# Granule-spreading farm drone

## Who and why
- Contractors spread fertiliser and seed on wet or steep fields where tractors can't go.
- They buy from farm-machinery dealers, carry it in a pickup and expect repairs at the field's edge.

## What it does
- An electric multirotor carries and spreads dry granules.
- Hopper: 70 litres, 50 kg.
- Output up to 40 kg a minute, over at least 6 m from 3 m height.
- The pilot sees the remaining load.

## Targets
- Hover with a full load: at least 5 minutes.
- With a full load and one motor stopped, it still lands under control.
- Landing shock with a full load: 3 g straight down.
- Packed size: at most 1.3 x 1.0 x 0.95 m.
- Two people lift it, without battery: at most 45 kg.
- A broken rotor blade is changed with hand tools.

## Environment
- Sun, rain, fertiliser dust, 0 to 45 °C. Hosed down daily; electronics to IPX5 (IEC 60529).

## Must fit
- Our flight battery: 52 V, 30 Ah, 345 A at most, 12 kg. Its body is 100 x 280 x 290 mm, with a 20 mm rail on each narrow end. It goes in from above onto upright contact blades, and has its own sprung bolt.
- A later spray kit uses the same airframe; its two 9 mm hoses stay on.

## Volume and price
- 20,000 a year.
- Dealer price about €15,000 with one battery; factory cost below €5,000 without it.

## Making
- We assemble, machine and test in house. Regular suppliers cover plastics of all kinds, sheet and tube work, castings, forgings, extrusions, welding, composites, circuit boards, springs and coatings.

## Design

## What 50 kg of granules asks

I budget 51 kg for the aircraft with battery, so it takes off at 101 kg and needs 991 N of lift. The load cases are:

- Hover: 991 N over all rotors.
- One motor stopped at full load.
- Landing at 3 g: 101 x 9.81 x 3 = 2,972 N. The skids touch about 245 mm ahead of centre and 330 mm behind, so a front leg takes 2,972 x 330 / 575 / 2 = 853 N and a rear one 633 N.
- A full hopper at 3 g: about 510 N of granules on each side support and 450 N on the front one.

## Lift that still packs into 1.3 m

| Layout | For | Against |
|---|---|---|
| Four single rotors | Cheapest | One stopped motor leaves a corner without lift |
| Eight rotors in a flat ring | Best air | 1,372 mm rotors need a ring of 1,372 / (2 sin 22.5°) = 1,793 mm radius; such arms don't pack into 1.3 m with one hinge |
| **Four arms, a rotor above and below each** | Four hinges, two motors a corner | The lower rotor works in the upper one's wash |

The third wins. Each rotor lifts 124 N in hover. I estimate 1,450 rpm there and 1,900 rpm at full thrust, so one rotor could reach about 124 x (1,900/1,450)² = 213 N. The motor's 15 N m peak, against about 9.5 N m in hover, holds it to 124 x 15 / 9.5 = 196 N. With one motor out, its partner at that peak would overload its motor plug, so the flight computer also rests the rotor in the opposite corner that turns against the stopped one. The other six carry 991 / 6 = 165 N each.

Front and rear motor mounts are centred 1,410 mm apart lengthwise, just over one rotor diameter.

## Folding past each other

Arms that fold down lose: the rear rotor stands 755 mm out and its hinge is only about 600 mm above ground. The arms therefore swing about near-upright pivots. The frame falls 10° to the nose and the pivots are raked 17° and 16°. The front arms fold first and sink; the rear arms then rise over them. Folded pods lie about 410 and 680 mm high.

**Tube.** Carbon, 49.7 x 2 mm. In hover the rear one carries 248 N x 650 mm = 161 N m at its sleeve's mouth; over 3,440 mm³ that is 47 MPa.

**Pivot.** An M10 bolt runs in bronze bushes. If it takes the whole 187 N m, ears 48 mm apart see 3.9 kN each. A steel spacer between the ears takes the nut's force, so the nut can set drag without bending the ears: 2 faces x 0.12 x 4.1 kN x 7.2 mm = 7 N m. My estimate of a folded front arm's weight is 4.2 N m.

**Latch.** A sprung hook draws with 480 N, 62 mm from the pivot: 30 N m against folding. A catch holds the lever, and a reed sensor reports an open latch; the software that then keeps the motors off isn't written yet.

## Balance round the hopper

The hopper drops through the frame's middle, and the battery stands behind it. The load's 50 kg x 40 mm ahead of centre nearly cancels the battery's 12 kg x 170 mm behind.

A welded frame would need machining as one large piece to true four tilted hinge seats. Two cast cross frames bolted to extruded beams keep that work on small pieces, which serves the cost aim. A beam is 22 x 54 mm; 560 N on its load cell, which is screwed down beside the load pin, gives about 67 N m, or under 14 MPa.

Each skid and its two legs are one bent 28 x 2 mm tube. Cross tubes stop the legs spreading.

## Motors, blades and current

- Hover takes about 31 A a motor: 31 x 52 = 1.6 kW, or roughly 9.5 N m at 1,450 rpm and 90% efficiency. The direct-drive motor is rated 10 N m, 15 N m peak. Two 6002 bearings carry its shaft.
- At its 4 kW rating a motor would draw 77 A, but eight such currents exceed the battery's 345 A. Together the motors get 43 A each, enough for about (43/31)^(2/3) = 1.24 times hover thrust.
- Blades turn on M8 bolts against the friction of sprung washers and straighten as they spin. Two bolts and a clamp plate release a pair.

## Metering and throwing

The disc is 220 mm across and turns at 1,000 rpm, so its rim runs at 11.5 m/s. At 0.67 kg/s it needs 0.67 x 105 x 0.11² = 0.85 N m; the geared motor gives 1 N m.

A rotary gate opens three ports in 55°. Shut, it overlaps them by 7°. Granules press on about 4,000 mm² with 5 kPa: 20 N x 0.4 x 75 mm = 0.6 N m, against 1.3 N m rated. The spreader comes off by a 45° bayonet turn.

The tilting camera has its own motor, rated 0.05 N m; its head turns about its middle.

## Pieces and how they are made

| Pieces | Material | Process and what it asks |
|---|---|---|
| Cross frames, forks, arm roots, levers, motor mounts, bases, bells, blade clamps, leg sockets, controller cases | Aluminium A380 | Die casting: draft, then machining only at fits, seats, holes and threads |
| Beams | Aluminium 6061-T6 | Extruded with screw ports, sawn |
| Skids, cross tubes | Aluminium 6061-T6 | Bent, or sawn |
| Blades, T-clamps, cradles, hopper feet, most of the spreader | PA6-GF30 | Injection moulding |
| Gate | Acetal | Moulded with its teeth |
| Nose and tail covers | ASA | Moulded in upper and lower halves |
| Pod shells | PC-ABS | Moulded in halves |
| Hopper | HDPE | Blow moulding, parted on its middle plane |
| Hopper lid | HDPE | Moulded, stripped off its core |
| Guard ring | Aluminium 5052 | Pressed sheet |
| Latch hook | Sintered steel | Pressed, hardened |
| Motor shaft | Stainless 420 | Turned, hardened, ground |

Rotational moulding would also make the hopper, but at perhaps 25 minutes a piece, 20,000 take over 8,000 machine hours. Blow moulding takes minutes.

Bought in: carbon tubes, bearings, radars, cameras, lamps, antennas, load cells, servo, spreader motor and connectors.

## Water and wiring

Covers have open vents, so sealing them is hopeless. The three boards in nose and tail are potted in trays instead. The eight speed controllers have gasketed, finned cases beside the pods. Motor windings stay open, with drain holes in the motor bases.

Each arm takes two AWG10 pairs, one for each controller, behind 70 A fuses. They pass a clamp and rubber-lined window at the hinge and run inside the tube. Cables between nose and tail run in the beams. The spray hoses hang coupled under the right beam.

## Assembly and service

1. Bolt frames and beams; dowel and screw on the forks.
2. Add skids, cross tubes, load cells, cradles and boards.
3. Build arms and motors on the bench, hang them, and set drag and latch force.
4. Close pods, nose and tail; fit the blades.
5. Lower hopper and spreader onto the load cells, lock the side feet, drop in the battery.

A motor comes off by four screws reached through its bell's windows, once the blade clamp, cooling cover and pod shells are off and its plug is drawn.

## Check against the brief

| Target | Verdict |
|---|---|
| 70 litres, 50 kg | Sized for both; volume to be tested by filling |
| 40 kg/min over 6 m | The disc needs 0.85 of its 1 N m before friction, air drag and the stirrer; torque, flow and width to be tested |
| Remaining load shown | Three load cells on the CAN bus; the pilot's display isn't in the model yet and has to be settled; accuracy to be tested |
| 5 min hover | 30 Ah x 60 / (8 x 31 A) = 7.3 min to empty; to be tested |
| One motor out | Lift suffices by estimate. The partner motor at its 15 N m peak would put about 60 A through its supply plug and 65 A through its motor plug, both rated 60 A; the flight computer instead rests the rotor in the opposite corner that turns against the stopped one, and shares the lift among the other six, 991 / 6 = 165 N each, which takes 12.6 N m, past the rated 10, and about 55 A through a motor plug (57 A at 55 kg); how long the motors stand that heat must be worked out against the time to land, then tested |
| 3 g landing | To be tested, the leg sockets' flat tangs first |
| Packed size | Arms and pods about 1.12 x 0.83 x 0.84 m; blades must then be laid along the tubes; to be tested |
| 45 kg without battery | 51 - 12 = 39 kg by budget, but 43 kg by the piece-by-piece sum; to be tested by weighing |
| Blade change with hand tools | Met: two M8 screws |
| IPX5, sun, dust, 0 to 45 °C | To be tested |
| Battery fit | Guides, blades and latch eye provided; bolt engagement to be tested |
| Spray hoses | Missed: two short 9 mm lengths stay on, clipped and coupled, but the model has no runs to the spray kit; the places of its pump and nozzles have to be settled first, then the hoses' lengths, clips and ways past the folding arms |
| Price and factory cost | Not costed; casting, moulding and repeated pieces serve them, but a priced parts list has to show both before release |

Trade-offs I accept, and what they leave open:

- A piece-by-piece sum points nearer 55 kg than 51. That still leaves 43 kg to lift, but costs hover time and takes the motors to about 9.9 N m of their rated 10. Both margins are too thin for an estimate, so this stays open: the drone must be weighed and the motors' heat at that torque found in 45 °C air. If it weighs over 45 kg without battery, pieces must get lighter; if the motors run too hot, pieces must get lighter or the motors larger.
- At 3 g, granules, hopper and spreader put about 560 N on each side load cell, past the 490 N of a 50 kg cell. The cells are therefore rated 75 kg (736 N), and read the load less finely.
- Glass-filled blades could twist unstably near 2,250 rpm by my estimate, so each controller caps its rotor at 1,900 rpm. A shielded spin test of soaked blades at 45 °C, when nylon is softest, must still find the true flutter speed; if that lies too near, the blades need a stiffer, dearer material.
- Dowels have 0.1 mm play in the forks so that every fork goes on; an arm may settle slightly at full thrust.
- Swapped signal leads could tip the drone over at take-off. Controller leads therefore have round 4-way M8 plugs, which no sensor socket takes, at the cost of one more connector type. Among themselves the eight are told apart only by sleeve and length, so the flight computer keeps the motors off until each controller reports its own throttle line. That start lock, the lift sharing and the speed cap are software that still has to be written and tried; all three, with the latch's interlock and the spin test, hold up the drone's release.
- The drive dome, board trays and pod shells keep some sharp inside corners.

design.py (build123d, millimetres) builds the pieces and their assembly, and ends with product, the parts list, where each made piece names the folder of its shop programs. Its other words: bodies: what moves as one, the first standing still; joins: how the copies of a body hold; joints: a tree, each at 0 in the pose drawn; stops: copies that meet at the end of a range; couples: gears, screws, belts and cables; followers: pushed along until they touch; springs: their two ends; order: each copy with the way it comes from, and how far; show: about six seconds of the product at work; carries: the load of its use; yearly: how many are made in a year; spec: the ratings, loads, sizes and flows of such a product; drives: what moves each axis; tools: tool points with their payload; balances: it walks, flies, swims or balances; unit: two parts of one bought reducer or screw; harnesses: wires and cables with their ends, holds and runs, cut to length. Part 1 of 5:

FILE: design.py
"""Coaxial eight-rotor farm drone with a 70 litre granule spreader."""
import math
from collections import defaultdict, namedtuple
from functools import cache

from build123d import *


PX, NX, PY, NY, PZ, NZ = (1, 0, 0), (-1, 0, 0), (0, 1, 0), (0, -1, 0), (0, 0, 1), (0, 0, -1)
AXES = {"+X": PX, "-X": NX, "+Y": PY, "-Y": NY, "+Z": PZ, "-Z": NZ}
BOTH = (1, -1)
DRAFT = 1
LEAN = math.tan(math.radians(DRAFT))
WALL = 2.5  # moulded covers
PITCH = {3: 0.5, 4: 0.7, 5: 0.8, 6: 1, 8: 1.25, 10: 1.5}
CLEAR = {3: 3.4, 4: 4.5, 5: 5.5, 6: 6.6, 8: 8.4}
LAND = 0.1  # a gate's land stands so far out of a curved edge
CLOSE_M3 = 3.2
PILOT = 2.8  # for 3.5 mm tapping screws

# Frame. It slopes down to the nose. A cross frame's x points out of the frame, from the face that the beams butt on.
FRAME_CENTRE, FRAME_SLOPE = (8, 0, 551), 10
BEAM_LENGTH, BEAM_WIDTH, BEAM_HEIGHT, BEAM_Y = 482, 22, 54, 202
BEAM_WALL, BEAM_TOP_WALL, BEAM_PORT_Z, BEAM_PORT_D = 3.5, 2, 21, 11
CROSS_DEPTH, CROSS_HALF_HEIGHT, PAD_X, PAD_Y = 72, 36, 34, 222
CROSS_WEB, CROSS_WALL, CROSS_END, BEAM_PAD = 3.5, 3, 8, 7
CROSS_RIB_Y, COVER_SCREW_X = 132, (30, 60)
BOARD_POSTS, BOARD_X = [(y, z) for y in (-112, -36, 36, 112) for z in (-23, 23)], 11
FRAME_BOARD, BOARD_THICK, POWER_THICK, BOARD_CORNER, TAB_Y, TAB_WIDTH, TAB_END = (236, 58), 1.6, 2, 3, 16, 14, -2
TERMINAL_LENGTH, TERMINAL_HEIGHT, TAB_THICK, TAB_SCREW_Z = 30, 13.5, 3, (5, 19)
POT_WALL, POT_UNDER, POT_RIM, POT_LEVEL, POT_PLAY = 1.5, 4, 15, 14.5, 0.6  # a board's potting tray, from the board's underside
POST_X = BOARD_X - POT_UNDER
CABLE_WINDOW_X, CABLE_WINDOW, WINDOW_LINING = 6, (44, 26), 1.5
CLAMP_SPOTS = {"beam": (22, 201, 1, 90), "front": (48, 152, -1, 0), "rear": (48, 180, -1, 0)}  # loom clamps: x, y, ceiling or floor, turn
LOOM_THREAD = 7  # how far its screw goes into a loom clamp
FIN_DROP, FIN_THICK = 30, 8
FIN_FLOOR = 5  # a cross frame's floor outside the cover ribs, where the legs' fins stand on it
PAD_LEAN, PAD_DRAFT = {"front": 7, "rear": 0}, {"front": 0.7, "rear": 3.5}
HINGE_RAKE = {"front": -17, "rear": 16}  # the front arms fold first and sink under the rear arms, which then rise as they fold forward

# Arms. An arm's x runs out along its tube from abreast of the pivot; it folds toward +y.
ARM_ANGLE, PIVOT_ALONG, PIVOT_Y = 51.7, 22, 20
ARM_LENGTH = {"front": 703, "rear": 755}
POD_TWIST, POD_CANT = {"front": 18, "rear": 2.5}, 5  # the rotor axes lean inward
FOLD = {"front": 123.5, "rear": 123.1}
TUBE_D, TUBE_WALL, TUBE_SEAT, TUBE_PIN_HOLE = 49.7, 2, 50, 5.6  # a glass ply and the epoxy in seats and pin holes keep the carbon off the metal
FORK_HALF, FORK_GAP, FORK_BASE, FORK_SCREWS = 35, 58, 8, [(x, z) for x in (-21, 21) for z in (-19, 19)]
FORK_BOSS, FORK_BOSS_D = 37, 25
DOWEL_D, DOWEL_PLAY, FORK_DOWELS = 8, 0.1, [(-3, 22), (-3, -22)]  # they take the arm's twist off the screws
FLANGE_X, FLANGE_THICK, SLEEVE_END, SLEEVE_D, EAR_Z, ROOT_PIN_X, ROOT_PIN_Z = 40, 6, 105, 59, 28, 84, 32
EAR_R, EAR_THICK, FLANGE_CORING, PIVOT_SHANK, PIVOT_PLAIN, PIVOT_LENGTH, PIVOT_WASHER = 15, 7.7, 1.5, 9.96, 2 * FORK_BOSS, 90, 2
EAR_GAP, EAR_STOCK, EAR_SEAT_X = 2 * (EAR_Z - EAR_THICK), 0.45, 9  # the ears are milled parallel inside, from their tips to past the spacer
SPACER_D, SPACER_BORE, SPACER_LENGTH, SPACER_LEAD, PIVOT_BUSH_SHANK = 16, 12.2, EAR_GAP - 0.05, 0.3, 11  # the spacer takes the nut's force from ear to ear, and the bushes' ends centre it
AXLE_D, AXLE_PLAIN, AXLE_LENGTH, AXLE_HEAD = 6, 2 * FORK_HALF + 0.3, 79, (11, 3.5, 3)
LEVER_PIVOT, LEVER_EDGE, LEVER_BACK, LEVER_WALL = (24, -42), -33, -51.5, 2.8
LEVER_SIDE, LEVER_STEP = [(16, 28.8), (45, 28.8), (86, 22), (101, 11.8), (128, 11.8)], (96, 14)
STRIKER_X, STRIKER_D, STRIKER_LENGTH, PRONG_R, PRONG_Z = 77, 6, 24, 7.5, (6.3, 12.6)  # the hardened pin that the hook draws on
HOOK_X, HOOK_HALF, HOOK_LEAN, HOOK_CREST = (56, 71, 86), 5, 9, 2.5  # over its crest the hook lifts 0.35 more than when shut
ROD_WALL, ROD_LENGTH, ROD_TRAVEL, STACK_LENGTH = (38.5, 44.5), 35, (-0.3, 1.1), 7  # eight disc springs draw with 480 N when shut
SENSOR_X, SENSOR_Y, SENSOR_D, SENSOR_LENGTH, MAGNET_Y = 92.5, -34, 4, 16, -43
CATCH_PIVOT, CATCH_HALF, CATCH_SPRING_X, CATCH_SPRING_LENGTH, SPRING_SEAT = (109, -43), 8, 120, 10.5, LEVER_BACK - 1

# Pods and motors. z is measured from the tube's axis along the rotor's.
MOUNT_LENGTH, DECK_Z, DECK_THICK, DECK_HALF, MOUNT_PAD_Y = 70, 47, 6.5, 30, 32
MOTOR_SCREWS = [(x, y) for x in (-19, 19) for y in (-19, 19)]
SHELL_SCREWS, SHELL_TOP = [(-28, 39.5), (-28, -35)], 61
POD_OUTLINE, BUMPER_X = [(58, 62), (73, 34), (78, 0)], 102
STATOR_D, STATOR_BORE, STATOR_Z, STATOR_STACK = 100, 76, 64, 33
END_TURNS, COIL_R, LEAD_OUT = 3.5, 45, 14
BASE_TOP, BEARING_BORE, BEARING_D, BEARING_WIDTH, BEARING_Z = 97, 15, 32, 9, (53, 88)  # 6002 bearings
SHAFT_Z, SHAFT_COLLAR_D = (51, 116), 19
RING_D, RING_BORE, RING_Z = 112, 106, 62
BELL_Z, BELL_THICK, COOLER_D, COOLER_TOP, COOLER_SCREW_R = 103, 3.5, 132, 112.5, 48
CLAMP_Z, CLAMP_THICK, CLAMP_TOP_THICK, CLAMP_HUB_D, CLAMP_EAR_D = 113.5, 9, 6, 50, 30
CLAMP_SCREW_R, CLAMP_SCREWS, HUB_PILOT_D, HUB_PILOT, HUB_WASHER = 15.5, 6, 20, 3, 1.6
BLADE_BOLT_R, BLADE_ROOT, BLADE_EYE_D, BUSH_D, BLADE_WASHER = 45, 12, 37, 12, 1
BLADE_Z = CLAMP_Z + CLAMP_THICK + BLADE_WASHER + BLADE_ROOT / 2
ROTOR_D = 1372
BLADE_LENGTH = ROTOR_D / 2 - BLADE_BOLT_R
BLADE_START, BLADE_WEB = 9, 4
# At even steps from root to tip: leading edge, trailing edge, pitch angle, thickness.
BLADE_ROWS = [(16, -16, 0, 5.8), (19, -20, 6.5, 5.8), (26, -35, 18, 5.8), (32, -50, 19, 5.8), (34, -55, 17.5, 5.8), (34, -54, 16, 5.8), (33, -51, 14.5, 5.8), (31, -48, 13, 5.7), (30, -45, 12, 5.7), (28, -42, 11, 5.6),
              (27, -39, 10.2, 5.4), (25, -37, 9.5, 5), (24, -34, 8.8, 4.6), (22, -32, 8.2, 4.1), (21, -29, 7.7, 3.6), (19, -27, 7.3, 3), (12, -25, 7, 2.2)]
# Along the chord: its share, and the share of the thickness there in the neck and in the wing, whose weight lies well forward.
BLADE_SECTION = [(0, 0.3, 0), (0.04, 0.58, 0.62), (0.14, 0.86, 0.96), (0.32, 0.99, 1), (0.55, 1, 0.68), (0.8, 0.88, 0.24), (1, 0.3, 0)]
BLADE_CAMBER, BLADE_LAND, BLADE_CONE = 0.04, 0.9, 2  # coned up, so that its pull cancels its lift at the neck and its tip clears the nose at rest
ESC_AT, ESC_LENGTH, ESC_HEIGHT, ESC_DEPTH, ESC_FIN_TOP = (-110, 28, 0), 136, 54, 22, 33
ESC_FINS, ESC_BAND = (-63, -57, -51, -45, -3, 3, 9, 15, 21, 27), (-39, -9)
SADDLE_X, SADDLE_LENGTH, SADDLE_HALF, SADDLE_PEG_X, SADDLE_SCREW_X = -122, 112, 42, -30, (-42, 10)
ESC_PAD_X, ESC_PAD_SIZE, PIN_ROOM = 22.5, (65, 36), 1.5
GASKET_THICK, GASKET_GAP, GASKET_STOP_D = 1.2, 0.8, 5  # squeezed by a third
ESC_LID_SCREWS, ESC_SADDLE_X, ESC_SADDLE_Z = [(e * (ESC_LENGTH / 2 - 5), y) for e in BOTH for y in (-22.5, 22.5)], [SADDLE_X + x - ESC_AT[0] for x in SADDLE_SCREW_X], 6
ESC_BOARD, ESC_BOARD_SCREWS, ESC_PAD, ESC_LID = (128, 36), [(-42, 0), (12, 0)], 0.5, 1.9
HEADER_X, BAY_Y, BAY_Z, BAY_SIZE, BAY_DEPTH, PLUG_END = (56, 70), 9, 9.5, 15, 8, 80  # the controller's sealed socket
HEADER_PIN_X, HEADER_PITCH = HEADER_X[0] + 2.5, 6

# Landing gear. A skid lies in a plane that leans inward; its corners are (x, height in that plane).
SKID_D, SKID_WALL, SKID_BEND, SKID_Y, SKID_LEAN = 28, 2, 62, 232, 7
SKID_CORNERS = [(-277, 508), (-413, 137), (-413, 0), (-287, 0), (-174, 88), (106, 88), (200, 0), (318, 0), (347, 132), (288, 410)]
SOCKET_DEPTH, SOCKET_D, SOCKET_BORE, SOCKET_BOLT_Z, TANG_THICK, TANG_HOLES = 45, 35, 28.18, -24, 8, [(-10, 26), (10, 26)]
CROSS_TUBE_D, CROSS_TUBE_WALL, CROSS_TUBE_HEIGHT, CROSS_TUBE_SHORT = 20, 1.5, {"front": 262, "rear": 203}, 17
TEE_SKEW, TEE_WALL, TEE_GAP, TEE_PLATE, TEE_BOSS, TEE_SCREWS, TEE_PIN_X = 6.7, 3, 0.4, 4.4, 13.5, [(23, 24), (23, -24)], 48
REAR_RADAR_D, REAR_RADAR_LENGTH, HANGER_DROP, HANGER_THICK, HANGER_WIDTH, HANGER_SWING = 102, 150, 68, 4, 14, 12
HANGER_SCREWS, HANGER_PINCH = [(-14, -46), (14, -46)], 19
CRADLE_AT, CRADLE_CENTRE, CRADLE_HALF, CRADLE_FOOT, CRADLE_SCREWS = {"front": (132, -7), "rear": (-119, 0)}, (64, 42), 11, 4.5, (-13, -3.5)

# Covers, in their cross frame's coordinates. A facet is (a point on it, its outward normal), and is mirrored across the middle.
SLOPE = math.radians(FRAME_SLOPE)
NOSE_UP, TAIL_UP = Vector(-math.sin(SLOPE), 0, math.cos(SLOPE)), Vector(math.sin(SLOPE), 0, math.cos(SLOPE))
NOSE_FACETS = [((-52, 0, 0), (-1, 0, 0.03)), ((0, 0, 72), (0.12, 0, 1)), ((0, 213, 0), (0, 1, 0.06)), ((0, 209, 48), (0.1, 1, 0.8)), ((92, 213, 0), (0.32, 1, 0.1)), ((204, 0, 0), (1, 0, 0.1)), ((198, 0, 30), (1, 0, 1.1)),
               ((0, 213, 0), (0, 1, -0.35)), ((92, 213, 0), (0.32, 1, -0.45)), ((204, 0, 0), (1, 0, -0.25)), ((0, 0, -56), NZ), ((8, 0, -37), (-1, 0, -0.9))]
RIDGE_FACETS = [((32, 0, 60), (-1, 0, 0.3)), ((108, 0, 77), NOSE_UP), ((176, 0, 89), (0.55, 0, 1)), ((237, 0, 0), (1, 0, 0.06)), ((237, 0, 0), (1, 0, -0.3)), ((108, 64, 77), (0, 1, 0.55)), ((236, 36, 0), (0.6, 1, 0.04)),
                ((236, 36, 0), (0.6, 1, -0.25)), ((0, 0, -62), NZ), ((100, 0, -62), (-1, 0, -0.6)), ((0, 100, 0), (0, 1, -0.3))]
BROW_FACETS = [((150, 0, 0), NX), ((222, 0, 0), (1, 0, 0.03)), ((222, 0, 60), (0.12, 0, 1)), ((0, 76, 0), (0, 1, 0.05)), ((0, 72, 48), (0, 1, 1)), ((222, 0, -2), (1, 0, -0.8)), ((0, 76, -1.4), (0, 1, -0.5)), ((0, 0, -45), NZ)]
LAMP_FACETS = [((140, 0, 0), NX), ((218, 0, 0), (1, 0, 0.03)), ((218, 0, 0), (1, 0, -0.03)), ((218, 0, 58), (-0.1, 0, 1)), ((0, 183, 0), (0, 1, 0.04)), ((0, 183, 0), (0, 1, -0.04)), ((0, 137, 0), (0, -1, 0.04)),
               ((0, 137, 0), (0, -1, -0.04)), ((0, 0, -26), NZ)]
HOPPER_GAP = [(-70, 158), (18, 96), (18, -96), (-70, -158)]
RADAR_AT, RADAR_D, RADAR_HEIGHT, RADAR_SCREW_R = (108, 0, 88), 100, 149, 36
LENS_AT, LENS_D = (220.8, 58, 40), 18
INTAKE_X, INTAKE_HALF, INTAKE_HIGH = 224, 18, 18
GRILLE_X, GRILLE_Y, GRILLE_SLOTS, GRILLE_PITCH = 132, 71, 7, 8
LAMP_AT, LAMP_SIZE, LAMP_POSTS, LAMP_POST_Z = (214, 160, 16), (32, 68), [(176, 152), (176, 168)], 38
STEREO_POSTS, STEREO_POST_Z = [(196, 24), (196, -24)], 56
TRAY_FLOOR, GIMBAL_X, GIMBAL_SCREW_Y, GIMBAL_DROP, CAMERA_FRONT = -62, 182, 20, 42, 25
AVIONICS_AT, AVIONICS_BOARD, AVIONICS_POSTS = (130, 0, -38), (58, 96), [(x, y) for x in (-23, 23) for y in (-42, 42)]
DAMPER_D, DAMPER_HEIGHT, BAROMETER_AT = 10, 10, (10, -24)
RADIO_AT, RADIO_POSTS = (122, -125, -42), [(-30, 0), (30, 0)]
AERIAL_AT = (168, 112, -56)
NOSE_DRAIN_X, NOSE_DRAIN_Y, NOSE_DRAIN_D = 209, 24, 5  # at the tray's lowest edge, either side of the camera's lens
NOSE_TIES, TAIL_TIES = [(186, 108), (186, -108)], [(148, 128), (148, -128)]
TAIL_FACETS = [((3, 0, 0), (-1, 0, 0.04)), ((3, 0, 0), (-1, 0, -0.2)), ((64, 0, 57), TAIL_UP), ((0, 214, 0), (0, 1, 0.12)), ((64, 209, 38), (0.18, 1, 1)), ((180, 0, 0), (1, 0, 0.62)), ((128, 214, 0), (0.75, 1, 0.5)),
               ((180, 0, 0), (1, 0, -0.3)), ((128, 214, 0), (0.75, 1, -0.4)), ((0, 214, 0), (0, 1, -0.25)), ((0, 0, -54), NZ)]
VALLEY_FACETS = [((64, 0, 44), -TAIL_UP), ((64, 78, 44), (-0.08, 1, -1)), ((-40, 0, 0), NX), ((240, 0, 0), PX), ((0, 0, 110), PZ)]
ANTENNA_AT, ANTENNA_D, ANTENNA_HEIGHT, ANTENNA_SCREW_Y = (66, 171, 60), 46, 39, 15
SOCKET_X, SOCKET_SCREW_Y, PLUG_SIZE, GUIDE_PIN_Y, DIMPLE_Y = 20, 58, (104, 22), 45, 48
EYE_X, EYE_WIDTH, EYE_HEIGHT, EYE_RIM, EYE_WINDOW = 46, 24, 28, 4, (13, 16)  # the battery latches into this eye
EYE_THICK, EYE_BEND, EYE_FOOT, EYE_SCREWS = 2.66, 100, 15, [(9, 6), (9, -6)]

# Battery, hopper and spreader, in the product's coordinates.
BATTERY_X, BATTERY_SIZE, BATTERY_Z, GUIDE_Z = -170, (100, 280, 290), 370, 582
GUIDE_SCREW_X, GUIDE_HALF_HEIGHT, GUIDE_FLOOR = 20, 20, 4.5
CELL_X, CELL_HEIGHT, CELL_WIDTH, CELL_SCREWS, CELL_PIN_D, CELL_PIN = -70, 8, 14, (32, 44), 10, 11
LEDGE_RISE, FOOT_HALF, FOOT_WALL, FOOT_LIP, FOOT_BOSS, FOOT_SCREW_X, FOOT_LOCK_Z, FOOT_WASHER = 21, 60, 3.5, 7, 8.5, 22, 4.5, 1  # the hopper's feet
HOPPER_WALL, HOPPER_EDGE, FUNNEL_EDGE = 2.6, 11, 14
HOPPER_UPPER = [((-116, 0, 0), (-1, 0.02, 0)), ((270, 0, 0), (1, 0.02, 0)), ((0, 211, 620), (0, 1, 0.04)), ((88, 208, 0), (0.62, 1, 0)), ((-116, 178, 0), (-1, 1, 0)), ((0, 0, 806), (0, 0.02, 1)),
                ((0, 204, 772), (0, 0.7, 1)), ((88, 208, 772), (0.62, 1, 1.3)), ((270, 0, 766), (1, 0.02, 1.1)), ((-116, 0, 778), (-1, 0.02, 0.9))]
HOPPER_LOWER = [((-103, 0, 0), NX), ((236, 0, 0), (1, 0.02, 0)), ((0, 184, 0), PY), ((30, 184, 0), (0.42, 1, 0)), ((0, 0, 680), PZ), ((0, 184, 450), (0, 1, -0.2)),
                ((236, 0, 362), (1, 0.02, -0.68)), ((30, 142, 230), (0.45, 1, -0.3)), ((0, 140, 222), (0, 0.85, -1)), ((140, 0, 213), (0.8, 0.02, -1)), ((0, 0, 170), (0, 0.02, -1))]
HOPPER_STEP = [((-215, 0, 0), (-1, 0.02, 0)), ((-80, 0, 0), PX), ((0, 0, 364), (0, 0.02, 1)), ((-215, 122, 364), (-0.2, 1, -0.18)), ((-215, 0, 280), (-1, 0.02, -0.75)),
               ((-170, 0, 222), (-0.48, 0.02, -1)), ((-170, 108, 240), (-0.4, 0.85, -1))]
HOPPER_PANELS = [(HOPPER_UPPER[3], 95, 690, 42, 45), (HOPPER_LOWER[3], 62, 455, 34, 45)]  # sunk in these facets: along, up, half width, half height
MOUTH_X, MOUTH_D, MOUTH_TOP, HOPPER_BLEND = 68, 284, 826, 4
SPREADER_X, NECK_D, NECK_Z, LUG_TOP, LUG_REACH, LUG_HALF, TWIST = -22, 134, 135, 162, 82.5, 18, 45
LUG_HEIGHT, LUG_EDGE, LUG_BLEND, LOCK_R, LOCK_ANGLE, LOCK_SCREW = 22, 10, 3, 95, 17.5, 25
FLOOR_Z, FLOOR_THICK, FLOOR_D, BODY_SCREW_R, BODY_R = 72, 3, 216, 102, (97, 87)
PORT_R, PORT_ANGLE, PORT_FIRST, GATE_TRAVEL, GATE_D, GATE_THICK, GATE_BOSS_D = (65, 86), 48, 30, 55, 180, 3, 34
GATE_TEETH, PINION_TEETH, MODULE, TOOTH_WIDTH = 32, 15, 1.5, 8
KEEPER_D, KEEPER_BORE, KEEPER_THICK = 38, 12, 1.52
GEAR_CENTRES = MODULE * (GATE_TEETH + PINION_TEETH) / 2
SERVO_Z, SERVO_EAR, SERVO_HOLES = 85.2, 2.5, [(x, y) for x in (-34.85, 14.65) for y in (-5, 5)]  # standard servo
DRIVE_D, DRIVE_LENGTH, DRIVE_SCREW_R = 42, 105, 13
GUARD_D, GUARD_BORE, GUARD_FLAT, GUARD_DROP, GUARD_THICK, DIMPLES, DIMPLE_R = 340, 184, 112, 11, 1.9, 18, 148
HOSE_D, HOSE_RISE, HOSE_CLIP_AT, HOSE_SAG = 9, 9, [(-224, -12, -22), (227, -15, 72)], (154, -222, 420)
COUPLING_AT, COUPLING_SLOPE, COUPLING_LENGTH = (-60, -222, 495), 23, 138
DISC_D, DISC_Z, DISC_SHAFT, DISC_FLAT, VANES = 220, 40, 10, 4, 6

# Electrics. A socket is its reference and its place on the board.
VOLTS, MOTOR_AMPS, PHASE_AMPS, GROMMET_D = 52, 31, 41, 11
LOOM_D, LOOM_RISE, SIGNAL_D, SIGNAL_RISE, BUNDLE_D = 13.6, 25, 9, 37.5, 16  # power loom, pair of signal cables, and all together
BUS, LINK, LAMP_PINS = ["VSENS", "CAN_H", "CAN_L", "GND"], ["VLINK", "GND", "VBACK", "CAN_H", "CAN_L", "GND"], ["VLAMP", "LAMP_N"]
PAYLOAD_PINS, RADIO_PINS = ["VSPREAD", "GND", "CAN_H", "CAN_L", "VSERVO", "GND", "CAN_H", "CAN_L"], ["+12V", "UP", "DOWN", "GND"]
AVIONICS_PINS, THROTTLE_PINS = ["VMAIN", "VBACK", "GND", "LAMP", "CAN_H", "CAN_L", "ROTOR_H", "ROTOR_L"], [f"PWM{k}" for k in range(1, 9)]
ROTOR_PINS = ["ROTOR_H", "ROTOR_L", "GND"]  # behind a controller's own throttle line
SEALED_SIZES = {2: (8.2, 7), 4: (8.4, 11), 6: (12.8, 9.8), 8: (12.6, 11.8)}  # JST JWPF sockets, by their pins
ROUND_SOCKETS, ROUND_SOCKET_D = ["throttles", *THROTTLE_PINS], 10  # sealed 8-way and 4-way M8 sockets, IEC 61076-2-104, which no lead with a supply fits
SEALED_HEIGHT = 15  # either kind of socket, above its board
MOTOR_SOCKET_X, MOTOR_SOCKET_Y, MOTOR_SOCKET_SIZE = (50, 65, 80, 95), 17, (10, 21)  # XT90
POWER_SOCKETS = {"left antenna": ("J10", -50, -20, BUS), "right antenna": ("J11", 60, -20, BUS), "left cell": ("J12", -110, 6, BUS), "right cell": ("J13", 110, 6, BUS), "rear radar": ("J14", 98, -20, BUS),
                 "spreader": ("J15", -78, -20, PAYLOAD_PINS), "link": ("J16", -97, -18, LINK)}
AVIONICS_SOCKETS = {"avionics": ("J1", -20, 22, AVIONICS_PINS), "radio": ("J2", 0, -40, RADIO_PINS), "throttles": ("J3", -20, -22, THROTTLE_PINS)}
NOSE_SOCKETS = {"link": ("J1", 68, -16, LINK), "cell": ("J2", 68, 4, BUS), "radar": ("J3", 20, 19, BUS), "stereo": ("J4", -52, 18, BUS), "camera": ("J5", -52, -8, BUS), "left lamp": ("J6", 101, 19, LAMP_PINS),
                "right lamp": ("J7", -101, 19, LAMP_PINS), "avionics": ("J8", 10, -19, AVIONICS_PINS), "throttles": ("J9", -14, -19, THROTTLE_PINS),
                **{line: (f"J{k}", x, y, [line, *ROTOR_PINS]) for k, (line, (x, y)) in enumerate(zip(THROTTLE_PINS, [(side * x, y) for side, y in ((-1, -14), (1, -14), (1, 2), (-1, 2)) for x in (100, 88)]), 10)}}


def polar(r, angle, z=0):
    return Vector(r * math.cos(math.radians(angle)), r * math.sin(math.radians(angle)), z)


def circle_of(r, count, z=0, first=0):
    return [polar(r, first + k * 360 / count, z) for k in range(count)]


def point(frame, *xyz):
    return (frame * Pos(Vector(*xyz))).position


def way(frame, direction):
    return point(frame, direction) - frame.position


def facing(at, direction):
    """A place whose z points along direction."""
    return Plane(Vector(at), z_dir=Vector(direction)).location


def cone(at, along, d, length, draft=0.0):
    """A round post, d across at its foot; it narrows by the draft angle."""
    plane = Plane(Vector(at), z_dir=Vector(along))
    return Solid.make_cone(d / 2, d / 2 - length * math.tan(math.radians(draft)), length, plane) if draft else Solid.make_cylinder(d / 2, length, plane)


def brick(x0, x1, y0, y1, z0, z1):
    return Solid.make_box(abs(x1 - x0), abs(y1 - y0), abs(z1 - z0), Plane((min(x0, x1), min(y0, y1), min(z0, z1))))


def turned(profile):
    """A ring or disc from its (radius, z) corners."""
    return Solid.revolve(Face(Wire.make_polygon([(r, 0, z) for r, z in profile])), 360, Axis.Z)


def faceted(facets, radius=0.0, inset=0.0, across="y"):
    """The convex body behind these facets and their mirror images, with rounded edges; inset gives the same body a wall further in."""
    planes = [(Vector(p), Vector(n).normalized()) for p, n in facets]
    for axis in across:
        flip = lambda v: Vector(*(-c if a == axis else c for a, c in zip("xyz", v)))
        planes += [(flip(p), flip(n)) for p, n in planes if flip(n) != n]
    solid = brick(-1200, 1200, -1200, 1200, -1200, 1200)
    for p, n in planes:
        solid = solid.split(Plane(p - n * max(radius, inset), z_dir=n), Keep.BOTTOM)
    return solid.offset_3d([], radius - inset, kind=Kind.ARC) if radius > inset else solid


Bore = namedtuple("Bore", "at along d depth kind", defaults=["drill"])  # kind: drill (through), seat (blind), ream, tap (through) or blind (tapped)


def bored(holes):
    """What drills, reamers and taps take away."""
    cuts = []
    for at, along, d, depth, kind in holes:
        at, along = Vector(at), Vector(along).normalized()
        profile = [(0, 0), (d / 2, 0), (d / 2, depth), (0, depth)]
        if kind == "seat":
            profile[3] = (0, depth + 0.3 * d)
        if kind == "blind":
            core, deep = (d - PITCH[d]) / 2, depth + 2 * PITCH[d]
            profile[3:] = [(core, depth), (core, deep), (0, deep + 0.6 * core)]
        cuts.append(facing(at, along) * turned(profile))
    return cuts


def machined(blank, holes):
    with BuildPart() as piece:
        add(blank)
        for cut in bored(holes):
            add(cut, mode=Mode.SUBTRACT)
    return piece.part


Gate = namedtuple("Gate", "pull at out size")  # of a moulding: on its parting, so wide and so deep


def runner(pull, at, out, size, length=0):
    """The melt's way in along the parting; with no length, the flat land on which the gate is trimmed."""
    wide, deep = size
    return Plane(Vector(at), x_dir=AXES[out], z_dir=AXES[pull]).location * brick(-1.2, length, -wide / 2, wide / 2, 0, deep)


def threads(holes):
    return [{"male": False, "d": h.d, "pitch": PITCH[h.d], "from": Vector(h.at), "to": Vector(h.at) + Vector(h.along).normalized() * h.depth} for h in holes if h.kind in ("tap", "blind")]


# ---------------------------------------------------------------- where the main parts stand

FRAME = Pos(FRAME_CENTRE) * Rot(0, FRAME_SLOPE, 0)
END = {"front": FRAME * Pos(BEAM_LENGTH / 2, 0, 0), "rear": FRAME * Rot(0, 0, 180) * Pos(BEAM_LENGTH / 2, 0, 0)}
NOSE, TAIL = END["front"], END["rear"]
IN_FORK = Rot(0, 0, ARM_ANGLE) * Pos(PIVOT_ALONG, 0, 0)
SPREADER = Pos(SPREADER_X, 0, 0)
FLIP, ON_TUBE = Rot(180, 0, 0), Rot(0, POD_CANT, 0)


def pad(end, side):
    """A fork's place on its cross frame: y out of the pad, z along the pivot."""
    out = Vector(-math.tan(math.radians(PAD_DRAFT[end])), side, -math.tan(math.radians(PAD_LEAN[end]))).normalized()
    axis = Vector(math.tan(math.radians(HINGE_RAKE[end])), 0, 1) * side
    along = out.cross(axis).normalized()
    return Plane((PAD_X, side * PAD_Y, 0), x_dir=along, z_dir=along.cross(out)).location


def skid_place(side):
    return Pos(0, side * SKID_Y, SKID_D / 2) * Rot(90 + side * SKID_LEAN, 0, 0)


def leg_line(end):
    top, knee = SKID_CORNERS[:2] if end == "rear" else SKID_CORNERS[:-3:-1]
    return Vector(top), (Vector(top) - Vector(knee)).normalized()


def socket_place(end, side):
    """On top of a leg, with the tang outside the front fins and inside the rear ones."""
    top, up = leg_line(end)
    tang = Vector(0, 0, -side if end == "front" else side)
    return skid_place(side) * Plane(top, x_dir=tang.cross(up), z_dir=up).location


def socket_on_frame(end, side):
    return END[end].inverse() * socket_place(end, side)


def cross_tube_end(end, side):
    top, up = leg_line(end)
    return point(skid_place(side), top + up * ((CROSS_TUBE_HEIGHT[end] - top.Y) / up.Y))


def cross_tube_length(end):
    return round(2 * (cross_tube_end(end, 1).Y - CROSS_TUBE_SHORT))


def on_frame(x, y, up):
    """A place on a cross frame's drafted top (up = 1) or bottom."""
    return Plane((x, y, up * (CROSS_HALF_HEIGHT + x * LEAN)), x_dir=(1, 0, up * LEAN), z_dir=(-LEAN, 0, up)).location


def cover_seats(up):
    return [on_frame(x, side * CROSS_RIB_Y, up) for x in COVER_SCREW_X for side in BOTH]


def into(seat, d, depth, kind="drill"):
    return Bore(seat.position, way(seat, NZ), d, depth, kind)


FRONT_CELL = on_frame(8, 0, 1) * Rot(0, 0, 90)
CELLS = [FRAME * Pos(CELL_X, side * (BEAM_Y - 2), BEAM_HEIGHT / 2) * Rot(0, 0, 180) for side in BOTH] + [NOSE * FRONT_CELL]
HOSE_CLIPS = [FRAME * Plane((x, -BEAM_Y - BEAM_WIDTH / 2, z), x_dir=NZ, z_dir=NY).location * Rot(0, 0, rise) for x, z, rise in HOSE_CLIP_AT]
COUPLING = Pos(COUPLING_AT) * Rot(0, 90 + COUPLING_SLOPE, 0)
LOW_LEADS, CELL_LEADS = [{side: facing((0, side * y, z), NX) for side in BOTH} for y, z in ((156, -24), (180, 24))]
EYE_SEAT = on_frame(EYE_X, 0, 1)
EYE_POST = Pos(0, 0, 2 * EYE_THICK) * Rot(0, EYE_BEND - 90, 0) * Pos(-2 * EYE_THICK, 0, 0)
FRONT_LEAD = on_frame(34, 88, 1)


def clamp_seat(spot, side):
    """Where a loom clamp's screw goes into a cross frame."""
    x, y, up, turn = CLAMP_SPOTS[spot]
    return on_frame(x, side * y, up) * Rot(0, 0, turn)


def clamp_wall(spot):
    return CROSS_WALL if spot == "beam" else FIN_FLOOR


# ---------------------------------------------------------------- frame

def beam_section():
    with BuildSketch() as section:
        RectangleRounded(BEAM_WIDTH, BEAM_HEIGHT, 2.5)
        RectangleRounded(BEAM_WIDTH - 2 * BEAM_WALL, BEAM_HEIGHT - 2 * BEAM_TOP_WALL, 1, mode=Mode.SUBTRACT)
        for up in BOTH:  # screw ports
            with Locations((0, up * BEAM_PORT_Z)):
                Circle(BEAM_PORT_D / 2)
                with Locations((0, up * 2.5)):
                    Rectangle(BEAM_PORT_D, 5)
                Circle((6 - PITCH[6]) / 2, mode=Mode.SUBTRACT)
    return section.sketch


def guide_place(side):
    return Plane((BATTERY_X, side * (BEAM_Y - BEAM_WIDTH / 2), GUIDE_Z), x_dir=(side, 0, 0), z_dir=(0, -side, 0)).location


def cradle_place(end, side):
    """On the beam's outer wall, square to the folded tube."""
    up = 1 if end == "rear" else -1
    return FRAME * Pos(CRADLE_AT[end][0], side * (BEAM_Y + BEAM_WIDTH / 2), CRADLE_AT[end][1]) * Rot(0, -abs(HINGE_RAKE[end]), 0) * Plane((0, 0, 0), x_dir=(0, side, 0), z_dir=(side * up, 0, 0)).location


def beam_holes(side):
    own = (FRAME * Pos(0, side * BEAM_Y, 0)).inverse()
    holes = [Bore((e * BEAM_LENGTH / 2, 0, up * BEAM_PORT_Z), (-e, 0, 0), 6, 19, "tap") for e in BOTH for up in BOTH]
    holes += [into(own * guide_place(side) * Pos(e * GUIDE_SCREW_X, 0, 0), 3, BEAM_WALL, "tap") for e in BOTH]
    holes += [into(own * cradle_place(end, side) * facing((0, y, 0), PX), 3, BEAM_WALL, "tap") for end in END for y in CRADLE_SCREWS]
    return holes + [into(own * CELLS[side < 0] * Pos(x, 0, 0), 3, 4.6, "tap") for x in CELL_SCREWS]


def side_beam(side):
    with BuildPart() as beam:
        extrude(Plane.YZ * beam_section(), BEAM_LENGTH / 2, both=True)
        add(bored(beam_holes(side)), mode=Mode.SUBTRACT)
    return beam.part


def make_left_beam():
    return side_beam(1)


def make_right_beam():
    return side_beam(-1)


def cross_frame_form(end, share, floor=CROSS_WALL):
    """The outside of the trough (share 0) or its inside (1)."""
    out = way(pad(end, 1), PY)
    return faceted([((share * CROSS_WEB, 0, 0), NX), ((CROSS_DEPTH + 20 + 9 * share, 0, 0), PX), *[((0, 0, up * (CROSS_HALF_HEIGHT - share * wall)), (-LEAN, 0, up)) for up, wall in ((1, CROSS_WALL), (-1, floor))],
                    (Vector(PAD_X, PAD_Y, 0) - out * share * CROSS_END, out)], 3 - 1.5 * share)


def cable_window(y0, y1, draft=0, inset=0):
    """The slot through a fork and its pad, in the fork's coordinates."""
    with BuildPart() as window:
        with BuildSketch(Plane((CABLE_WINDOW_X, y0, 0), x_dir=PX, z_dir=PY)):
            SlotOverall(*[size - 2 * inset for size in CABLE_WINDOW])
        extrude(amount=y1 - y0, taper=-draft)
    return window.part


@cache
def cross_frame_casting(end):
    with BuildPart() as frame:
        add(cross_frame_form(end, 0))
        for side in BOTH:  # fins for the legs
            socket = socket_on_frame(end, side)
            at, out = point(socket, 0, 0, TANG_HOLES[0][1]), way(socket, PY)
            add(faceted([(at, out), (at - out * FIN_THICK, (out.X, -out.Y, -out.Z)), ((at.X - 21, 0, 0), NX), ((CROSS_DEPTH + 9, 0, 0), PX), ((0, 0, 2 - CROSS_HALF_HEIGHT), PZ),
                         ((at.X, 0, -CROSS_HALF_HEIGHT - FIN_DROP), (-LEAN, 0, -1))], across=""))
        add(cross_frame_form(end, 1, FIN_FLOOR), mode=Mode.SUBTRACT)
        add(cross_frame_form(end, 1) & faceted([((0, CROSS_RIB_Y, 0), PY)]), mode=Mode.SUBTRACT)
        for side in BOTH:  # ribs for the cover screws, pads for the beam screws
            for up in BOTH:
                add(cone((1, side * CROSS_RIB_Y, up * (CROSS_HALF_HEIGHT - 4.2)), (1, 0, up * 1.5 * LEAN), 8, CROSS_DEPTH + 2, 0.6))
                add(faceted([((BEAM_PAD, 0, 0), PX), ((BEAM_PAD, side * (BEAM_Y - 12), 0), (0.05, -side, 0)), ((BEAM_PAD, 0, up * (BEAM_PORT_Z - 5.5)), (0.05, 0, -up))], across="") & cross_frame_form(end, 0.5))
        add([cone((POST_X, y, z), NX, 7, POST_X - 1, -3) for y, z in BOARD_POSTS])
        split(bisect_by=Plane.YZ.offset(CROSS_DEPTH), keep=Keep.BOTTOM)
        with BuildSketch(Plane.YZ.offset(CROSS_WEB + 2)):  # cable ways into the beams
            with Locations((BEAM_Y - 1, 0), (1 - BEAM_Y, 0)):
                RectangleRounded(20, 28, 6)
        extrude(amount=-CROSS_WEB - 2, taper=3, mode=Mode.SUBTRACT)
        add([pad(end, side) * cable_window(-CROSS_END, 1, 9) for side in BOTH], mode=Mode.SUBTRACT)
    return frame.part


def cross_frame_holes(end):
    holes = [Bore((0, side * BEAM_Y, up * BEAM_PORT_Z), PX, CLEAR[6], BEAM_PAD) for side in BOTH for up in BOTH]
    holes += [Bore((POST_X, y, z), NX, 3, POST_X, "tap") for y, z in BOARD_POSTS]
    holes += [into(seat, 4, 8.5, "tap") for up in BOTH for seat in cover_seats(up)]
    for side in BOTH:
        holes += [into(pad(end, side) * facing((x, 0, z), PY), 6, CROSS_END + 0.5, "tap") for x, z in FORK_SCREWS]
        holes += [into(pad(end, side) * facing((x, 0, z), PY), DOWEL_D - 0.03, CROSS_END + 0.5, "ream") for x, z in FORK_DOWELS]
        holes += [into(clamp_seat(spot, side), CLEAR[4], clamp_wall(spot)) for spot in ("beam", end)]
        holes += [into(socket_on_frame(end, side) * facing((x, 0, z), PY), 6, FIN_THICK + 1, "tap") for x, z in TANG_HOLES]
    if end == "front":
        return holes + [into(FRONT_CELL * Pos(x, 0, 0), 3, CROSS_WALL, "tap") for x in CELL_SCREWS] + [into(FRONT_LEAD, GROMMET_D, CROSS_WALL)]
    holes += [into(on_frame(SOCKET_X, side * y, 1), d, CROSS_WALL, kind) for side in BOTH for y, d, kind in ((SOCKET_SCREW_Y, 3, "tap"), (TAB_Y, 24, "drill"))]
    holes += [into(EYE_SEAT * Pos(p), 3, CROSS_WALL, "tap") for p in EYE_SCREWS]
    return holes + [into(seat, GROMMET_D, CROSS_WEB) for seat in (*LOW_LEADS.values(), *CELL_LEADS.values())]


def make_front_frame():
    return machined(cross_frame_casting("front"), cross_frame_holes("front"))


def make_rear_frame():
    return machined(cross_frame_casting("rear"), cross_frame_holes("rear"))


CRADLE_HOLES = [Bore((-1, y, 0), PX, CLEAR[3], 6) for y in CRADLE_SCREWS]


@cache
def cradle_moulding():
    (x, y), seat = CRADLE_CENTRE, TUBE_D / 2 + 1
    with BuildPart() as cradle:
        with BuildSketch(Plane.XZ.shift_origin((x, 0, 0)).offset(-y)):  # the hook, with a rib round its back
            Polygon((seat, 0), (seat + 0.8, -CRADLE_HALF), (seat + 3.8, -CRADLE_HALF), (seat + 4, -1.5), (seat + 10, -1.4), (seat + 10, 1.4), (seat + 4, 1.5), (seat + 3.8, CRADLE_HALF), (seat + 0.8, CRADLE_HALF), align=None)
        revolve(axis=Axis((x, y, 0), PZ))
        add(faceted([((x + 3, 0, 0), (1, 0, LEAN))], across="z"), mode=Mode.INTERSECT)
        with BuildSketch():  # foot
            with Locations((CRADLE_FOOT / 2, 1)):
                Rectangle(CRADLE_FOOT, 46)
        extrude(amount=CRADLE_HALF + 5, both=True, taper=0.6)
        for foot, head in (((3, 4), (x - 12, y - 26)), ((3, 22), (x - 28, y + 4))):  # struts
            with BuildSketch():
                SlotCenterPoint((Vector(foot) + Vector(head)) / 2, head, 3.4)
            extrude(amount=CRADLE_HALF - 1, both=True, taper=DRAFT)
        with BuildSketch():  # web
            Polygon((2, 4), (x - 12, y - 26), (x - 28, y - 14), (x - 28, y + 4), (2, 22), align=None)
        extrude(amount=1.3, both=True)
    return cradle.part


def make_arm_cradle():
    return machined(cradle_moulding(), CRADLE_HOLES)


def make_battery_eye():
    with BuildPart() as eye:
        with BuildSketch(Plane.YZ):
            with Locations((0, EYE_THICK / 2)):
                Rectangle(EYE_WIDTH, EYE_THICK)
        revolve(axis=Axis((0, 0, 2 * EYE_THICK), PY), revolution_arc=EYE_BEND)
        add([brick(0, EYE_FOOT, -EYE_WIDTH / 2, EYE_WIDTH / 2, 0, EYE_THICK), EYE_POST * brick(0, EYE_THICK, -EYE_WIDTH / 2, EYE_WIDTH / 2, 0, EYE_HEIGHT)])
        with BuildSketch(EYE_POST * Pos(0, 0, EYE_HEIGHT - EYE_RIM - EYE_WINDOW[0] / 2) * Rot(0, 90, 0)):
            RectangleRounded(*EYE_WINDOW, 1.4)
        extrude(amount=EYE_THICK, mode=Mode.SUBTRACT)
        add([cone((x, y, 0), PZ, CLEAR[3], EYE_THICK) for x, y in EYE_SCREWS], mode=Mode.SUBTRACT)
    return eye.part


def make_battery_guide():
    reach = BEAM_Y - BEAM_WIDTH / 2 - BATTERY_SIZE[1] / 2 - 0.5
    with BuildPart() as guide:
        with BuildSketch():
            RectangleRounded(62, 2 * GUIDE_HALF_HEIGHT, 5)
        extrude(amount=reach, taper=-DRAFT)
        with BuildSketch(Plane.XY.offset(GUIDE_FLOOR)):
            RectangleRounded(56, 2 * GUIDE_HALF_HEIGHT - 6, 2)
        extrude(amount=reach, taper=-DRAFT, mode=Mode.SUBTRACT)
        with BuildSketch(Plane.XY.offset(reach - 8)):  # way for the battery's rail
            Rectangle(20.4, 60)
        extrude(amount=9, taper=-2, mode=Mode.SUBTRACT)
        add([cone((e * GUIDE_SCREW_X, 0, 0), PZ, CLEAR[3], GUIDE_FLOOR) for e in BOTH], mode=Mode.SUBTRACT)
    return guide.part


# ---------------------------------------------------------------- landing gear

def make_skid():
    top, up = leg_line("rear")
    with BuildPart() as skid:
        with BuildLine() as path:
            FilletPolyline(*SKID_CORNERS, radius=SKID_BEND)
        with BuildSketch(Plane(top, z_dir=up)):
            Circle(SKID_D / 2)
            Circle(SKID_D / 2 - SKID_WALL, mode=Mode.SUBTRACT)
        sweep(path=path.line)
        add(bored(SKID_HOLES), mode=Mode.SUBTRACT)
    return skid.part


SKID_HOLES = [Bore(top + up * SOCKET_BOLT_Z + Vector(0, 0, SKID_D / 2), NZ, 5.2, SKID_D) for top, up in map(leg_line, END)]
SOCKET_BOSS = 19
SOCKET_HOLES = [Bore((0, 0, -SOCKET_DEPTH), PZ, SOCKET_BORE, SOCKET_DEPTH, "seat"), Bore((0, SOCKET_BOSS, SOCKET_BOLT_Z), NY, 5.2, 2 * SOCKET_BOSS),
                *[Bore((x, TANG_THICK, z), NY, CLEAR[6], TANG_THICK) for x, z in TANG_HOLES]]


@cache
def socket_casting():
    with BuildPart() as socket:
        add(turned([(0, -SOCKET_DEPTH), (SOCKET_D / 2 - 1.5, -SOCKET_DEPTH), (SOCKET_D / 2, 1.5 - SOCKET_DEPTH), (SOCKET_D / 2, 2), (3, 10.6), (0, 11)]))
        with BuildSketch(Plane.XZ):  # tang
            with Locations((0, 16)):
                RectangleRounded(32, 36, 5)
        extrude(amount=-TANG_THICK, taper=3)
        add([cone((0, side * SOCKET_BOSS, SOCKET_BOLT_Z), (0, -side, 0), 11, 5, -5) for side in BOTH])
        add(turned([(0, -SOCKET_DEPTH), (SOCKET_BORE / 2 + 0.8, -SOCKET_DEPTH), (SKID_D / 2 - 0.3, 1.2 - SOCKET_DEPTH), (SKID_D / 2 - 1.2, 0), (0, 7.5)]), mode=Mode.SUBTRACT)  # cored, with a lead-in
    return socket.part


def make_leg_socket():
    return machined(socket_casting(), SOCKET_HOLES)


def cross_tube_holes(end):
    return [Bore((0, side * (cross_tube_end(end, 1).Y - TEE_PIN_X), CROSS_TUBE_D / 2), NZ, CLEAR[4], CROSS_TUBE_D) for side in BOTH]


def cross_tube(end):
    with BuildPart() as tube:
        with BuildSketch(Plane.XZ):
            Circle(CROSS_TUBE_D / 2)
            Circle(CROSS_TUBE_D / 2 - CROSS_TUBE_WALL, mode=Mode.SUBTRACT)
        extrude(amount=cross_tube_length(end) / 2, both=True)
        add(bored(cross_tube_holes(end)), mode=Mode.SUBTRACT)
    return tube.part


def make_front_cross_tube():
    return cross_tube("front")


def make_rear_cross_tube():
    return cross_tube("rear")


TEE_GATE = Gate("+Z", (-SKID_D / 2 - TEE_WALL - LAND, 0, TEE_GAP), "-X", (4, 1.6))


def tee_form(hand, wall, past=0):
    return cone((0, -34 - past, 0), PY, SKID_D + 2 * wall, 68 + 2 * past).fuse(cone((0, 0, 0), polar(1, hand * TEE_SKEW), CROSS_TUBE_D + 0.3 + 2 * wall, 58 + past))


def tee_half(hand):
    """Half of a T-clamp: the leg runs along y, the cross tube leaves toward +x."""
    pin = polar(TEE_PIN_X, hand * TEE_SKEW, TEE_BOSS)
    with BuildPart() as tee:
        add(tee_form(hand, TEE_WALL))
        with BuildSketch():  # gusset
            Polygon((0, -32), (28, -32), (46, -6 + 5 * hand), (46, 6 + 5 * hand), (28, 32), (0, 32), align=None)
        extrude(amount=TEE_PLATE, taper=3)
        add(cone(pin, NZ, 9, 4, -5))
        add(tee_form(hand, 0, 1), mode=Mode.SUBTRACT)
        split(bisect_by=Plane.XY.offset(TEE_GAP))
        add(runner(*TEE_GATE))
        add([cone((x, y, 0), PZ, CLEAR[4], 20) for x, y in (*TEE_SCREWS, (pin.X, pin.Y))], mode=Mode.SUBTRACT)
    return tee.part


def make_tee_clamp_a():
    return tee_half(1)


def make_tee_clamp_b():
    return tee_half(-1)


HANGER_HOLES = [Bore((6, HANGER_PINCH, HANGER_WIDTH / 2), NX, CLEAR[4], 12), Bore((0, 0, 0), PZ, CROSS_TUBE_D, HANGER_WIDTH)]

@cache
def hanger_moulding():
    with BuildPart() as hanger:
        with BuildSketch():  # slit collar
            Circle(CROSS_TUBE_D / 2 + 4)
            with Locations((0, HANGER_PINCH - 2)):
                Rectangle(10, 15)
        extrude(amount=HANGER_WIDTH, taper=0.6)
        with BuildSketch() as plate:
            Polygon((-11, 0), (-22, -54), (22, -54), (11, 0), align=None)
            fillet(plate.vertices().group_by(Axis.Y)[0], 6)
            with Locations(*HANGER_SCREWS):
                Circle(CLEAR[4] / 2, mode=Mode.SUBTRACT)
        extrude(amount=HANGER_THICK, taper=DRAFT)
        add(cone((0, 0, 0), PZ, CROSS_TUBE_D - 0.8, HANGER_WIDTH, -DRAFT), mode=Mode.SUBTRACT)
        with BuildSketch():
            with Locations((0, HANGER_PINCH)):
                Rectangle(1.8, 24)
        extrude(amount=HANGER_WIDTH + 1, taper=-0.6, mode=Mode.SUBTRACT)
    return hanger.part


def make_radar_hanger():
    return machined(hanger_moulding(), HANGER_HOLES)


# ---------------------------------------------------------------- arm hinge and latch

FORK_PIVOT, FORK_LEVER = point(IN_FORK, 0, PIVOT_Y, 0), point(IN_FORK, *LEVER_PIVOT, 0)
FORK_PAD_HALF = 10
FORK_HOLES = [Bore(FORK_PIVOT + Vector(0, 0, FORK_BOSS), NZ, 10, 2 * FORK_BOSS, "ream"), Bore(FORK_LEVER + Vector(0, 0, FORK_HALF), NZ, 6.1, 2 * FORK_HALF),
              *[Bore((x, 0, z), PY, DOWEL_D + DOWEL_PLAY, FORK_BASE, "ream") for x, z in FORK_DOWELS]]


@cache
def fork_casting(stock=0.5):
    corners = [(-32, 0), (FORK_LEVER.X + 9, 0), (FORK_LEVER.X + 8.5, 20), *[tuple(point(IN_FORK, FLANGE_X, y, 0))[:2] for y in (-34, 16)], (4, 64), (-17, 58), (-30, 36), (-31.9, FORK_BASE)]
    with BuildPart() as fork:
        with BuildSketch() as cheek:
            Polygon(*corners, align=None)
            fillet(cheek.vertices().filter_by(lambda v: v.Y > FORK_BASE + 1), 8)
        extrude(amount=FORK_HALF, both=True)
        slot = [((0, FORK_BASE, FORK_GAP / 2 + 0.4), (0, -LEAN, 1)), ((0, 99, 0), PY), ((99, 0, 0), PX)]
        add(faceted([*slot, ((0, FORK_BASE, 0), NY), ((-99, 0, 0), NX)], across="z"), mode=Mode.SUBTRACT)
        add(faceted([*slot, ((0, -1, 0), NY), ((44, 0, 0), (-1, -0.1, 0))], across="z"), mode=Mode.SUBTRACT)
        with BuildSketch(mode=Mode.PRIVATE) as panel:
            add(cheek.sketch)
            offset(amount=-4)
            with Locations(FORK_PIVOT):
                Circle(FORK_BOSS_D / 2 + 0.5, mode=Mode.SUBTRACT)
                with PolarLocations(15, 2, 215, 220):  # ribs
                    SlotOverall(18, 3, mode=Mode.SUBTRACT)
            with Locations(FORK_LEVER):
                Circle(12, mode=Mode.SUBTRACT)
        for up in BOTH:
            extrude(Pos(0, 0, up * FORK_HALF) * panel.sketch.faces().sort_by(SortBy.AREA)[-1], 1, dir=(0, 0, -up), mode=Mode.SUBTRACT)
            add(cone(FORK_PIVOT + Vector(0, 0, up * FORK_HALF), (0, 0, up), FORK_BOSS_D, FORK_BOSS - FORK_HALF, 35))
            add(faceted([((0, FORK_PIVOT.Y + 10, up * (FORK_GAP / 2 - stock)), (0, LEAN * bool(stock), -up)), ((0, 0, up * (FORK_HALF - 2)), (0, 0, up)), ((0, 1, 0), NY), ((0, FORK_PIVOT.Y + 10, 0), PY),
                         *[((FORK_PIVOT.X + e * FORK_PAD_HALF, FORK_PIVOT.Y, 0), (e, LEAN, 0)) for e in BOTH]], across=""))  # thrust pad
        add([cone((x, 0, z), PY, CLEAR[6], FORK_BASE, -2) for x, z in FORK_SCREWS] + [cable_window(0, FORK_BASE, 2)], mode=Mode.SUBTRACT)
    return fork.part


def make_hinge_fork():
    return machined(fork_casting(stock=0), FORK_HOLES)


GROMMET_GATE = Gate("+Y", (CABLE_WINDOW_X + CABLE_WINDOW[0] / 2 + WINDOW_LINING + LAND, FORK_BASE, 0), "+X", (3, 1))


def make_window_grommet():
    """It lines the cables' way through fork and frame."""
    with BuildPart() as grommet:
        add([cable_window(-CROSS_END, FORK_BASE, DRAFT), cable_window(FORK_BASE, FORK_BASE + 2, -DRAFT, -WINDOW_LINING), cable_window(-CROSS_END - 2, -CROSS_END, 25, 0.3), runner(*GROMMET_GATE)])
        add([cable_window(-CROSS_END - 2, FORK_BASE + 2, DRAFT, WINDOW_LINING), *[cone((x, FORK_BASE, z), PY, 10.6, 2) for x, z in FORK_SCREWS]], mode=Mode.SUBTRACT)
    return grommet.part


TUBE_START = FLANGE_X + FLANGE_THICK
STRIKER = Vector(STRIKER_X, LEVER_PIVOT[1])
SENSOR_HOLE = Bore((SENSOR_X, SENSOR_Y, 0), PY, SENSOR_D + 0.1, SENSOR_LENGTH)
ROOT_HOLES = [Bore((SLEEVE_END, 0, 0), NX, TUBE_SEAT, SLEEVE_END - TUBE_START, "seat"), Bore((0, PIVOT_Y, EAR_Z), NZ, 12, 2 * EAR_Z, "ream"), *[Bore((ROOT_PIN_X, 0, up * ROOT_PIN_Z), (0, 0, -up), 5, 7.5, "tap") for up in BOTH],
              Bore(STRIKER + Vector(0, 0, PRONG_Z[1]), NZ, STRIKER_D - 0.03, 2 * PRONG_Z[1], "ream"), SENSOR_HOLE]
ROOT_SPOTS = [Bore((x, y, up * z), (0, 0, up), d, 2) for up in BOTH for x, y, z, d in ((0, PIVOT_Y, EAR_Z, 22), (ROOT_PIN_X, 0, ROOT_PIN_Z, 18))]


@cache
def root_casting():
    parting = Plane.YZ.offset(TUBE_START)
    wedge = lambda x, half, lean: faceted([((x, 0, half), (lean, 0, 1)), ((-30, 0, 0), NX), ((120, 0, 0), PX), ((0, 70, 0), PY)], across="yz")
    with BuildPart() as ears:
        with BuildSketch():
            with Locations((0, PIVOT_Y)):
                Circle(EAR_R)
            Polygon((-0.7 * EAR_R, PIVOT_Y - 0.7 * EAR_R), (30, -25.5), (FLANGE_X + 2, -26), (FLANGE_X + 2, PIVOT_Y + EAR_R + 0.5), (0, PIVOT_Y + EAR_R - 0.1), align=None)
        extrude(amount=FORK_HALF, both=True)
        add(wedge(0, EAR_Z + 0.2, -0.009), mode=Mode.INTERSECT)
        add(wedge(0, EAR_GAP / 2 - EAR_STOCK, 0.009), mode=Mode.SUBTRACT)
    with BuildPart() as prongs:  # they carry the striker pin, and the hook swings in between them
        with BuildSketch():
            with Locations(STRIKER):
                Circle(PRONG_R)
            Polygon((TUBE_START, -25), (TUBE_START, LEVER_BACK), (STRIKER_X, STRIKER.Y - PRONG_R + 0.1), (STRIKER_X + PRONG_R - 0.1, STRIKER.Y), (STRIKER_X + PRONG_R + 2, -25), align=None)
        extrude(amount=15, both=True)
        add(wedge(TUBE_START, PRONG_Z[1], LEAN), mode=Mode.INTERSECT)
        add(wedge(TUBE_START, PRONG_Z[0], -0.01), mode=Mode.SUBTRACT)
    with BuildPart() as root:
        with BuildSketch(parting):
            with Locations((2.25, 0)):
                RectangleRounded(68, 2 * FORK_HALF, 5)
        extrude(amount=-FLANGE_THICK, taper=2)
        add([cone((TUBE_START, 0, 0), PX, SLEEVE_D, SLEEVE_END - TUBE_START, 0.8), cone((TUBE_START, 0, 0), PX, SLEEVE_D + 2, 2, 30)])  # sleeve and its collar
        with BuildSketch(parting):  # ribs for the tube's pins
            RectangleRounded(12, 2 * ROOT_PIN_Z + 2, 2)
        extrude(amount=ROOT_PIN_X + 7 - TUBE_START, taper=DRAFT)
        with BuildSketch(parting):  # rib that ends in the catch's tooth
            with Locations((-30, 0)):
                Rectangle(6.6, 8)
        extrude(amount=CATCH_PIVOT[0] + 1 - TUBE_START, taper=0.6)
        add(brick(SLEEVE_END, SLEEVE_END + 9, -29.5, 0, -9, 9), mode=Mode.SUBTRACT)
        with BuildSketch(Plane.YZ.offset(FLANGE_X)):  # cored between the ears and behind the ribs
            RectangleRounded(54, EAR_GAP + 4, 2)
            Rectangle(34, 2 * FORK_HALF + 4)
        extrude(amount=FLANGE_CORING, taper=10, mode=Mode.SUBTRACT)
        add([ears.part, prongs.part])
        add([cone((SLEEVE_END, 0, 0), NX, TUBE_SEAT - 0.5, SLEEVE_END - TUBE_START - 0.4, 0.7), cone((SLEEVE_END, 0, 0), NX, TUBE_SEAT + 1.6, 2, 45), cone((TUBE_START + 1, 0, 0), NX, 42, FLANGE_THICK + 1 - FLANGE_CORING, 3)], mode=Mode.SUBTRACT)
    return root.part


def make_arm_root():
    spacer_seats = brick(-2 * EAR_R, EAR_SEAT_X, -PIVOT_Y, 2 * PIVOT_Y, -EAR_GAP / 2, EAR_GAP / 2)
    return machined(root_casting().cut(spacer_seats), ROOT_SPOTS + ROOT_HOLES)


LEVER_HOLES = [Bore((*LEVER_PIVOT, 30), NZ, 6.1, 60), Bore((*CATCH_PIVOT, LEVER_STEP[1]), NZ, 3.97, 2 * LEVER_STEP[1], "ream"), Bore((ROD_WALL[0] - 0.2, LEVER_PIVOT[1], 0), PX, 6.2, ROD_WALL[1] - ROD_WALL[0] + 0.4)]


def lever_form(inset, past=0):
    """The lever seen from the tube, drawn from its open edge down to its back."""
    side = [(x + past * ((k == len(LEVER_SIDE) - 1) - (k == 0)), z - inset) for k, (x, z) in enumerate(LEVER_SIDE)]
    with BuildPart() as form:
        with BuildSketch(Plane.XZ.offset(-LEVER_EDGE)):
            Polygon(*[(x, -z) for x, z in side], *side[::-1], align=None)
        extrude(amount=LEVER_EDGE - LEVER_BACK + LEVER_WALL - inset, taper=1.5)
        fillet(form.edges().group_by(Axis.Y)[0].filter_by(Axis.Z, reverse=True), 3.8 - inset)
    return form.part
